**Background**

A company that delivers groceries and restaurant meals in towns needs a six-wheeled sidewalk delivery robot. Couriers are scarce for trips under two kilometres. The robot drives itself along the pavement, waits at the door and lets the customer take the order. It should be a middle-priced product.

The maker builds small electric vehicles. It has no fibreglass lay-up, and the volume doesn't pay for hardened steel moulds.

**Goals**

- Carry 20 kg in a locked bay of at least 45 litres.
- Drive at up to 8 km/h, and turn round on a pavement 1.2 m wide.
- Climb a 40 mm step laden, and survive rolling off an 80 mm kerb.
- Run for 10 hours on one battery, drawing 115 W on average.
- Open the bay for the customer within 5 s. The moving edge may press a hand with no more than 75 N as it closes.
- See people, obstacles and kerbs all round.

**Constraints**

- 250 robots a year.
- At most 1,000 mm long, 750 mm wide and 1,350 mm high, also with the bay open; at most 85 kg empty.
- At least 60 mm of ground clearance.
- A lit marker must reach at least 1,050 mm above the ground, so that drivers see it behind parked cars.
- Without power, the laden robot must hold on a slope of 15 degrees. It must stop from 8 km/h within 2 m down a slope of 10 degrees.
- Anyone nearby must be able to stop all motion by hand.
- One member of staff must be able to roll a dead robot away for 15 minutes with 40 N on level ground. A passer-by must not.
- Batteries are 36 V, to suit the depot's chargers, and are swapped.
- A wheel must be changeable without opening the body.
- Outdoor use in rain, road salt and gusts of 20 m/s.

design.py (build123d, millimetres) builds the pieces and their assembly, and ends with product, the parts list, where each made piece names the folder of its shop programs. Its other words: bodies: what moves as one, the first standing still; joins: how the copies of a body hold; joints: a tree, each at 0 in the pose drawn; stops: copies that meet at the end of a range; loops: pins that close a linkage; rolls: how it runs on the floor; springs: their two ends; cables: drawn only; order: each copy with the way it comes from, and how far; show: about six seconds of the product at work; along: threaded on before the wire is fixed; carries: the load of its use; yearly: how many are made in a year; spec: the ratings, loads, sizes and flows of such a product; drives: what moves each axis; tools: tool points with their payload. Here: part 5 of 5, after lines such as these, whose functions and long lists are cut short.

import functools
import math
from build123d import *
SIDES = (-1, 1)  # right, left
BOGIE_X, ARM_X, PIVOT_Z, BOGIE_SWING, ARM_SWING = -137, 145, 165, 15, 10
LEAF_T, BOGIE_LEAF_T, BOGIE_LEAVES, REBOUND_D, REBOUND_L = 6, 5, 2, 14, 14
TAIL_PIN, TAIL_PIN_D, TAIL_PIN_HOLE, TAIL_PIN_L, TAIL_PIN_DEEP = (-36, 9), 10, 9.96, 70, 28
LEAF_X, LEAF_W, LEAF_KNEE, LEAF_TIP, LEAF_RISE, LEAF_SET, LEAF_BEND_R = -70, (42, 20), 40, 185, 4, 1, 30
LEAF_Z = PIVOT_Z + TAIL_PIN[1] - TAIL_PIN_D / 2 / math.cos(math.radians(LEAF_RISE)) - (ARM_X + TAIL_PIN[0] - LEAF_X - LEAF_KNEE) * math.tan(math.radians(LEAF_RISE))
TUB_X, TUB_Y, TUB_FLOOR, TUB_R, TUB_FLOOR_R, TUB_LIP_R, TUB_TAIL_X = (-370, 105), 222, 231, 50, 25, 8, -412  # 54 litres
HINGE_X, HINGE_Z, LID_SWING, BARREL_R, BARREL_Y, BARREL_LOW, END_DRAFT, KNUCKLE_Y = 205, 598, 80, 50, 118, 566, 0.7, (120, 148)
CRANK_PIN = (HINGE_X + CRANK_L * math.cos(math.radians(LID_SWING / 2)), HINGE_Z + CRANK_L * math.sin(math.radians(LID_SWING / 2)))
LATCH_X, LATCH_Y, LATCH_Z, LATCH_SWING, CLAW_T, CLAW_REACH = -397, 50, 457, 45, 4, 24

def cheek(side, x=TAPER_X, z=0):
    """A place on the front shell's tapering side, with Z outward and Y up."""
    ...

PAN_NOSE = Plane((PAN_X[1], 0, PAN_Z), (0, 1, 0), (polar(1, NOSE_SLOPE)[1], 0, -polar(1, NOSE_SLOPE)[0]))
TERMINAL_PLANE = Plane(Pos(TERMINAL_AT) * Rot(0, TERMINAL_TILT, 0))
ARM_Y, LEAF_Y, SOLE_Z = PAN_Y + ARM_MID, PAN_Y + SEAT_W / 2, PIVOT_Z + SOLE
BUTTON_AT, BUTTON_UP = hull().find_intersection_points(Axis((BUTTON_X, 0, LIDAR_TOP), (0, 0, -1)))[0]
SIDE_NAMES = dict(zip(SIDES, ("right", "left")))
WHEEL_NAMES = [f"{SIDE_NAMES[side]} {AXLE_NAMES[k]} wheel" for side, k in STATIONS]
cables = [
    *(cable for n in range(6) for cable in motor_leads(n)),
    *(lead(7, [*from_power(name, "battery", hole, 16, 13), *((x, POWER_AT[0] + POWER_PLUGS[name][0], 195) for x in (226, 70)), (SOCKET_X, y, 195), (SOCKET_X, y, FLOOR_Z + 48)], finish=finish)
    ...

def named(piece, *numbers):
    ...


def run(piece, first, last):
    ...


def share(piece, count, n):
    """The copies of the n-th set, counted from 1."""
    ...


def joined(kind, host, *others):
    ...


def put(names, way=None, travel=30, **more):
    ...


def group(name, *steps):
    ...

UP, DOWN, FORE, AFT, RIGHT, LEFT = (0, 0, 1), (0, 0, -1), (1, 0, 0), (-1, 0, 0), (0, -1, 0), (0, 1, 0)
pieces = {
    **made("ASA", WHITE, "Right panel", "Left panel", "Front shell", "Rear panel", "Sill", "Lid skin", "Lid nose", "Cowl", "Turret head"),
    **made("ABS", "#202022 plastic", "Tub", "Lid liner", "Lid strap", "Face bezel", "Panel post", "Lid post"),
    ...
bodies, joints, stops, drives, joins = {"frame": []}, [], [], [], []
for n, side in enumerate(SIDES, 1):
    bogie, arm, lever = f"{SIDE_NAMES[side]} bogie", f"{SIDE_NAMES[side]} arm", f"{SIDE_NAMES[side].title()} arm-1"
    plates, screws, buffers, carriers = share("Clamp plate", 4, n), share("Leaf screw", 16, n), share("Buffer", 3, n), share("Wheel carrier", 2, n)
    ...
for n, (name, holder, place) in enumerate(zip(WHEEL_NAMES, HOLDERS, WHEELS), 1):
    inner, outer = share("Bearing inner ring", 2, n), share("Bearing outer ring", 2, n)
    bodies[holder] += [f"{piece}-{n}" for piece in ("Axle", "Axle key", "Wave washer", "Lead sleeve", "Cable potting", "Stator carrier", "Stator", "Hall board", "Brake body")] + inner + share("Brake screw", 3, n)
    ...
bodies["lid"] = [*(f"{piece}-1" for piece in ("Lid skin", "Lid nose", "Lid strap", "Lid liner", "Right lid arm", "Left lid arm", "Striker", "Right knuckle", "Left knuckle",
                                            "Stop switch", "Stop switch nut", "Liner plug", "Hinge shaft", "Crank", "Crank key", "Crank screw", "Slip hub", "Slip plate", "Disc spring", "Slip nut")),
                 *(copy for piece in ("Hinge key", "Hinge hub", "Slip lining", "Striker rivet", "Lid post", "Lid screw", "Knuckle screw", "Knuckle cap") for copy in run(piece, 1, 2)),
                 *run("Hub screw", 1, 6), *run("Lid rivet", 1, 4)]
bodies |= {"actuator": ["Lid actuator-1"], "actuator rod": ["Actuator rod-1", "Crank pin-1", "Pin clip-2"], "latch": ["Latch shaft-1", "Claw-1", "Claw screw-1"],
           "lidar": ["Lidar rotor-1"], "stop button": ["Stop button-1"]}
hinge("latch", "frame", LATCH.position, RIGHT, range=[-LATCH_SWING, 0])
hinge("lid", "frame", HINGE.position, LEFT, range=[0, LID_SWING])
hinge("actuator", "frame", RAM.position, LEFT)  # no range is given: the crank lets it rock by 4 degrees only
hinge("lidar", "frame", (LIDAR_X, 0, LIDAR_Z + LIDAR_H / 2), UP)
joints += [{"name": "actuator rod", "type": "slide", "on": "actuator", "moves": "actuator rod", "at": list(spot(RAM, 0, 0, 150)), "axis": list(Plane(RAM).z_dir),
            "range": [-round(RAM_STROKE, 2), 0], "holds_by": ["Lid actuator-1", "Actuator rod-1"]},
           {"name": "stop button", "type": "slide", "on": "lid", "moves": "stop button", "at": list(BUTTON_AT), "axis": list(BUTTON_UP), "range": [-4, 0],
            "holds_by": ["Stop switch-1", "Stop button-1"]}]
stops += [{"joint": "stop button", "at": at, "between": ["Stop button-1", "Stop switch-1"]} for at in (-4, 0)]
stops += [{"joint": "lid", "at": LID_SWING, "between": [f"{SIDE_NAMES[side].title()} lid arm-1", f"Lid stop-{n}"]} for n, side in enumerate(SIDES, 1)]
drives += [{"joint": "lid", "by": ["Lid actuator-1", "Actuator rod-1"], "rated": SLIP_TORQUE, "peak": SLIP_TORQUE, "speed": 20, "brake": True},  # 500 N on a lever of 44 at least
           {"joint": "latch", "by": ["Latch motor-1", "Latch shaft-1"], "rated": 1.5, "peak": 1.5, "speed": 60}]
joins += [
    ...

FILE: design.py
    *joined("glue", "Right inset-1", "Camera-1", "Ultrasonic sensor-1"), *joined("glue", "Left inset-1", "Camera-2", "Ultrasonic sensor-2"), *joined("glue", "Eye socket-1", "Cowl-1", "Camera-4"),
    *joined("glue", "Rear panel-1", *run("Panel post", 1, 4), "Sensor bar-1"), *joined("glue", "Sensor bar-1", "Tail light-1", "Camera-5", *run("Ultrasonic sensor", 5, 6)),
    *joined("glue", "Side frame-1", "Lead socket-1", *run("Cable clip", 5, 6)), *joined("glue", "Side frame-2", "Lead socket-2"), *joined("glue", "Rear bulkhead-1", "Lead socket-3"),
    *joined("glue", "Front bulkhead-1", "Stop socket-1"), *joined("glue", "Sill-1", "Sill block-1"), *joined("glue", "Tub-1", "Lid gasket-1"),
    *joined("glue", "Lid strap-1", "Lid skin-1", "Lid nose-1"), *joined("glue", "Lid skin-1", "Lid liner-1", *run("Lid post", 1, 2)), *joined("snap", "Lid liner-1", "Liner plug-1"),
    *joined("snap", "Rear bulkhead-1", "Slot grommet-1"), *joined("glue", "Cowl-1", "Neck seal-1"),
    *(join for n in (1, 2) for join in joined("glue", f"Cross member-{n}", *share("Cable clip", 2, n))),
    *joined("glue", "Flag foot-1", "Flag mount-1", "Flag rod-1"), *joined("glue", "Flag rod-1", "Flag lamp-1", "Flag-1"),
]


def wheel_steps(n, out, inward):
    """Each bearing is pressed home by its outer ring, and then slides on the axle."""
    bearings = [list(rings) for rings in zip(share("Bearing inner ring", 2, n), share("Bearing outer ring", 2, n))]
    return group(f"wheel {n}", put(f"Axle-{n}"), put([f"Axle key-{n}", f"Lead sleeve-{n}"], DOWN), put(f"Stator carrier-{n}", out, 50), put(f"Stator-{n}", inward, 100),
                 put(f"Hall board-{n}", inward), put([f"Brake body-{n}", f"Brake disc-{n}"], out), put(share("Brake screw", 3, n), inward), put(f"Wave washer-{n}", inward, 70),
                 group(f"rotor {n}", put(f"Rim-{n}"), put(bearings[1], inward, 60), put(share("Brake pin", 2, n), inward, 60), put(f"Magnet ring-{n}", inward, 50)), put(f"@rotor {n}", out, 70),
                 group(f"cover {n}", put(f"Motor cover-{n}"), put(bearings[0], out), put(f"Cover seal-{n}", out), put(f"Shaft seal-{n}", inward)), put(f"@cover {n}", inward, 70),
                 put(share("Cover screw", 6, n), inward), put(f"Tyre-{n}", out, 70), put(f"Hub cap-{n}", out), put(f"Cable potting-{n}", in_place="poured"))


def suspension_steps(n, side):
    out, inward, name, first = (0, side, 0), (0, -side, 0), SIDE_NAMES[side], 3 * n - 2
    plates, screws, carriers = share("Clamp plate", 4, n), share("Leaf screw", 16, n), share("Wheel carrier", 2, n)

    def bushes(k):
        return put(f"Pivot bush-{2 * k - 1}", inward), put(f"Pivot bush-{2 * k}", out)

    return [put(f"Leaf seat-{n}", out, 80), put(share("Seat screw", 2, n), inward),
            group(f"{name} bogie", put(f"Saddle-{n}"), *bushes(n), *(put(leaf, DOWN) for leaf in share("Bogie leaf", BOGIE_LEAVES, n)), put(plates[1], DOWN), put(screws[4:8], DOWN),
                  *(step for k in (0, 1) for step in (wheel_steps(first + k, out, inward), put(f"@wheel {first + k}", UP, 150), put(carriers[k], UP, 150),
                                                      put(plates[2 * k], DOWN), put(screws[8 * k:8 * k + 4], DOWN)))),
            group(f"{name} arm", put(f"{name.title()} arm-1"), *bushes(n + 2), put([f"Tail pin-{n}", f"Stop pin-{n}"], inward, 40), put(f"Rebound sleeve-{n}", inward, 60),
                  wheel_steps(first + 2, out, inward), put(f"@wheel {first + 2}", DOWN, 120), put(plates[3], DOWN), put(share("Clamp screw", 4, n), DOWN)),
            put(named("Pivot bracket", n, n + 2), out, 90), put(share("Tie screw", 4, n) + share("Tie screw", 4, n + 2), DOWN),
            put(f"@{name} bogie", out, 100), put(f"@{name} arm", out, 120), put(named("Pivot pin", n, n + 2), out, 150),
            put(named("Pivot screw", n, n + 2), inward, 40), put(named("Pivot cover", n, n + 2), out, 80),
            put(f"Front leaf spring-{n}", DOWN, 60), put(f"Leaf plate-{n}", DOWN), put(screws[12:], DOWN), put(share("Wheel socket", 3, n), inward),
            *(put(share(piece, 3, n), path=[[0, 15 * side, 0], [0, 0, -100]]) for piece in ("Socket nut", "Wheel plug"))]


def lid_steps(name, way, screws, *path):
    return [group(f"{name} lid", put(f"{name} lid-1"), put(f"{name} seal-1", tuple(-Vector(way)))), put(f"@{name} lid", path=list(path)), put(share("Box screw", 4, screws), way)]


def panel_steps(n, side):
    name, inward = SIDE_NAMES[side].title(), (0, -side, 0)
    return [group(f"{name} side", put(f"{name} panel-1"), put(share("Panel collar", 4, n), inward), put(f"{name} light strip-1", UP)),
            put(f"Lead plug-{n}", DOWN, 15), put(f"@{name} side", path=[[0, 15 * side, 0], [-7, 0, 5.5], [0, 160 * side, 0]]), put(share("Panel screw", 4, n), inward)]


def cheek_steps(n, side):
    name, inward = SIDE_NAMES[side].title(), tuple(-Plane(cheek(side)).z_dir)
    return [put(f"{name} inset-1", inward), put([f"Camera-{n}", f"Ultrasonic sensor-{n}"], inward), put(f"{name} vent-1", inward),
            group(f"{name} bracket", put(f"Shell bracket-{n}"), put(share("Shell nut", 2, n), FORE)), put(f"@{name} bracket", inward)]


def arm_steps(n, side):
    name = SIDE_NAMES[side].title()
    return [group(f"{name} lid arm", put(f"{name} lid arm-1"), put(f"{name} knuckle-1", path=[[3, 0, 15], [0, 40 * side, 0]]), put(f"Knuckle screw-{n}", (0, -side, 0))), put(f"@{name} lid arm", UP)]


order = [
    put("Pan-1"), put(run("Pan nut", 1, 6) + run("Tie plate", 1, 4), DOWN), put(run("Pan nut", 7, 12) + run("Tray standoff", 1, 8) + run("Tie rivet", 1, 16), UP), put(run("Buffer", 1, 6), DOWN),
    put(run("Seam sealer", 1, 2), in_place="poured"), group("kerb camera", put("Camera holder-2"), put("Camera-6", tuple(PAN_NOSE.z_dir))),
    put("@kerb camera", tuple(-PAN_NOSE.z_dir)), put(run("Ultrasonic sensor", 7, 9), tuple(-PAN_NOSE.z_dir)),
    group("hatch", put("Hatch frame-1"), put(run("Door standoff", 1, 2), FORE), put(["Key switch-1", "Tow switch-1"], DOWN), put(run("Key switch nut", 1, 2), UP)),
    put("@hatch", UP, 100), put(run("Hatch rivet", 1, 2), RIGHT), put(run("Hatch rivet", 3, 4), LEFT),
    *suspension_steps(1, -1), *suspension_steps(2, 1),
    put([*run("Battery rail", 1, 2), "Battery socket-1", "Dump resistor-1"], UP, 100), put("Speaker-1", path=[[0, -10, 0], [0, 0, 100]]),
    put(run("Floor screw", 1, 6) + run("Unit screw", 9, 12), DOWN),
    # The wheels' tails, the three axle supplies and the bus leads are laid in the split entries with their plugs on, and hang out through the floor's opening
    put("Driver box-1", UP, 100), put(share("Box screw", 4, 1), DOWN), put(run("Cable entry", 1, 3), UP), *lid_steps("Driver box", UP, 2, [0, 0, 30]),
    *(step for n in (1, 2) for step in (group(f"member {n}", put(f"Cross member-{n}"), put(share("Cable clip", 2, n), DOWN)), put(f"@member {n}", UP))),
    put(run("Bracket screw", 1, 16), UP),
    group("frame", put("Front bulkhead-1"), put(run("Standoff", 19, 27), AFT),
          put("Side frame-1", AFT), put("Side frame-2", AFT), put(run("Tub nut", 1, 6), DOWN), put(run("Frame rivet", 1, 6), FORE),
          put("Rear bulkhead-1", AFT), put(run("Frame rivet", 7, 12), AFT), put("Slot grommet-1", FORE),
          put(["Lead socket-1", *run("Cable clip", 5, 6)], RIGHT), put(["Lead socket-2", "Flag socket-1"], LEFT), put("Flag socket nut-1", RIGHT), put("Lead socket-3", AFT), put("Stop socket-1", UP),
          # The slip hub is set to its torque on the bench. No spring acts on the shaft, so it stays where the actuator puts it
          group("slip hub", put("Slip hub-1"), *(put(name, RIGHT) for name in ("Slip lining-2", "Crank-1", "Slip lining-1", "Slip plate-1", "Disc spring-1", "Slip nut-1"))),
          group("hinge", put("Hinge shaft-1"), put("Crank key-1", FORE), put("@slip hub", LEFT, 160), put("Crank screw-1", AFT),
                *(step for n, way in ((1, RIGHT), (2, LEFT))
                  for step in (group(f"post {n}", put(f"Hinge post-{n}"), put([f"Hinge bush-{n}", f"Lid stop-{n}"], way)), put(f"@post {n}", way, 50))),
                put(run("Hinge key", 1, 2), FORE)),
          put("Shelf dam-1", UP), put("@hinge", UP, 60), put(run("Post screw", 1, 4), DOWN),
          put(["Power board-1", "Body controller-1"], FORE, 130), put(run("Board screw", 19, 27), FORE),
          put("Control box-1", FORE, 130), put(share("Box screw", 4, 3), AFT),
          put(["Contactor-1", "Converter 24 V-1", "Converter 12 V-1", "Router-1"], FORE, 130), put(run("Unit screw", 1, 8), AFT),
          group("latch", put(["Latch motor-1", "Latch shaft-1"]), put("Claw-1", RIGHT), put("Claw screw-1", RIGHT)), put("@latch", AFT, 60), put(run("Latch screw", 1, 2), FORE),
          put(["Standby battery-1", "Lid sensor-1"], AFT, 60), put(run("Tail screw", 1, 4), FORE)),
    put("@frame", UP, 60), put(run("Frame screw", 1, 4), UP),
    # The drivers are plugged in under the pan, and their tray shuts the box from below
    group("drivers", put("Driver tray-1"), put(run("Standoff", 1, 18), DOWN), put(["Tray seal-1", *run("Thermal pad", 1, 3)], UP), put(run("Driver board", 1, 3), UP), put(run("Board screw", 1, 18), UP)),
    put("@drivers", DOWN, 60), put(run("Tray screw", 1, 8), DOWN),
    put(run("Drain pipe", 1, 2), DOWN, 400), put(["Lid actuator-1", "Actuator rod-1"], (1, 0, -0.3), 80), put("Crank pin-1", RIGHT, 40), put("Pin clip-2", FORE, 12),
    group("turret", put("Eye socket-1"), put("Camera-4", AFT), put("Cowl-1", DOWN, 100), put("Neck seal-1", UP, 150)), put("@turret", UP, 200),
    put(run("Cowl screw", 1, 2), RIGHT), put(run("Cowl screw", 3, 4), LEFT), put("Hinge hub-1", RIGHT), put("Hinge hub-2", LEFT),
    group("mast", put("Lidar plate-1"), put(run("Mast post", 1, 2), DOWN), put(run("Mast screw", 3, 4) + run("Lidar dowel", 1, 2), UP),
          group("head", put("Turret head-1"), put("Head seal-1", DOWN)), put("@head", UP, 70), put(["Lidar body-1", "Lidar rotor-1"], UP), put(run("Lidar screw", 1, 2), DOWN, 70)),
    put(run("Mast shim", 1, 2), UP), put("@mast", UP, 560), put(run("Mast screw", 1, 2), DOWN), put(run("Mast tie screw", 1, 2), AFT), put("Foot pin-1", RIGHT, 90), put("Pin clip-1", AFT, 12),
    put("Face carrier-1", UP), put(run("Frame screw", 5, 6), UP), put("Computer-1", LEFT, 260), put(run("Face screw", 1, 4), FORE),
    put("Display-1", FORE), put(run("Face screw", 5, 8), AFT),
    # The control box has stood open until now. The frame's whole harness is plugged or bolted to its boards and laid in the split entries; then the lid slides in from the right
    put(run("Cable entry", 4, 9), FORE, 22), *lid_steps("Control box", FORE, 4, [7, 0, 0], [0, -240, 0]),
    group("nose", put("Front shell-1"), put("Face bezel-1", AFT, 300), put("Face window-1", FORE), put(run("Ultrasonic sensor", 3, 4), AFT),
          group("face camera", put("Camera holder-1"), put("Camera-3", FORE)), put("@face camera", AFT),
          *cheek_steps(1, -1), *cheek_steps(2, 1), put("Antenna-1", RIGHT), put("Terminal holder-1", UP, 60), put("Terminal-1", tuple(TERMINAL_PLANE.z_dir))),
    put("@nose", FORE, 300), put(run("Panel screw", 9, 12), AFT),
    # Side panels, tail, flag and lid are each held beside their place, plugged in, and then set on
    *panel_steps(1, -1), *panel_steps(2, 1),
    group("sill", put("Sill-1"), put("Sill block-1", FORE)), put("@sill", AFT, 60), put(run("Tapping screw", 5, 6), DOWN),
    group("tail", put("Rear panel-1"), put(["Sensor bar-1", *run("Panel post", 1, 4)], FORE, 60), put("Tail light-1", AFT), put(["Camera-5", *run("Ultrasonic sensor", 5, 6)], FORE)),
    put("Lead plug-3", LEFT, 15), put("@tail", AFT, 100), put(run("Tapping screw", 1, 4), FORE),
    group("flag", put("Flag mount-1"), put("Flag foot-1", UP), put("Flag rod-1", UP, 40), put("Flag lamp-1", UP), put("Flag-1", UP, 150)),
    put("Flag plug-1", RIGHT), put("@flag", RIGHT, 50), put(run("Tapping screw", 7, 8), LEFT),
    put("Tub-1", UP, 320), put(run("Tub screw", 1, 6), UP), put("Lid gasket-1", UP), put(run("Tub plug", 1, 4), AFT),
    group("lid", put("Lid liner-1"), *arm_steps(1, -1), *arm_steps(2, 1), put(run("Lid rivet", 1, 4), UP), put("Striker-1", UP, 90), put(run("Striker rivet", 1, 2), UP),
          put(run("Lid post", 1, 2), UP), put(run("Lid screw", 1, 2), DOWN),
          group("lid skin", put("Lid skin-1"), put("Lid strap-1", DOWN, 90), put("Lid nose-1", UP, 90), put(["Stop switch-1", "Stop button-1"], tuple(BUTTON_UP), 50),
                put("Stop switch nut-1", tuple(-BUTTON_UP), 50)),
          put("@lid skin", UP, 120), put("Liner plug-1", DOWN)),
    put("Stop plug-1", path=[[0, -15, 0], [-60, 0, 0], [0, 0, 120]]), put("@lid", UP, 330), put(run("Hub screw", 1, 3), RIGHT), put(run("Hub screw", 4, 6), LEFT), put("Knuckle cap-1", RIGHT), put("Knuckle cap-2", LEFT),
    put("Battery-1", AFT, 450), group("door", put("Battery door-1"), put("Door pad-1", FORE)), put("@door", path=[[-25, 0, 0], [0, 0, -100]]), put(run("Door screw", 1, 2), AFT),
]

product = {
    "name": "Six-wheeled sidewalk delivery robot",
    "yearly": 250,
    "pieces": pieces,
    "bodies": bodies,
    "joins": joins,
    "joints": joints,
    "stops": stops,
    "drives": drives,
    "loops": [{"between": ["actuator rod", "lid"], "at": [CRANK_PIN[0], 0, CRANK_PIN[1]], "axis": list(LEFT)}],
    "springs": [{"copy": f"Front leaf spring-{n}", "from": ["frame", [LEAF_X, side * LEAF_Y, LEAF_Z - LEAF_T / 2]],
                 "to": [f"{SIDE_NAMES[side]} arm", [ARM_X + TAIL_PIN[0], side * LEAF_Y, PIVOT_Z + TAIL_PIN[1] - TAIL_PIN_D / 2]]} for n, side in enumerate(SIDES, 1)],
    "rolls": {"along": list(FORE), "wheels": [[name, f"Tyre-{n}"] for n, name in enumerate(WHEEL_NAMES, 1)]},
    "cables": cables,
    "order": order,
    "tools": [{"on": "Tub-1", "at": [sum(TUB_X) / 2, 0, TUB_FLOOR], "payload_kg": 20}],
    "carries": [{"on": ["Tub-1"], "newtons": 250}],
    "show": [
        {"light": True, "seconds": 0.3},
        {"move": {"latch": -LATCH_SWING}, "seconds": 0.4},
        {"move": {"roll": 450, "lidar": 720}, "seconds": 1.5},
        {"move": {"roll": 600, "lidar": 900, "right arm": 9, "left arm": 9}, "seconds": 0.6},
        {"move": {"roll": 750, "lidar": 1080, "right arm": 0, "left arm": 0}, "seconds": 0.6},
        {"move": {"latch": 0}, "seconds": 0.4},
        {"move": {"lid": LID_SWING}, "seconds": 1.8},
        {"move": {"lid": 0}, "seconds": 1.5},
        {"move": {"latch": -LATCH_SWING}, "seconds": 0.4},
    ],
    # It takes 80 W standing, with the converters' losses, and 58 W more under way (49 to roll, 9 for the brakes), which is 60% of a shift.
    "spec": {"size": [861, 655, 1178], "grams": 70000, "volts": 36, "watts": 115, "run_hours": 10},
}
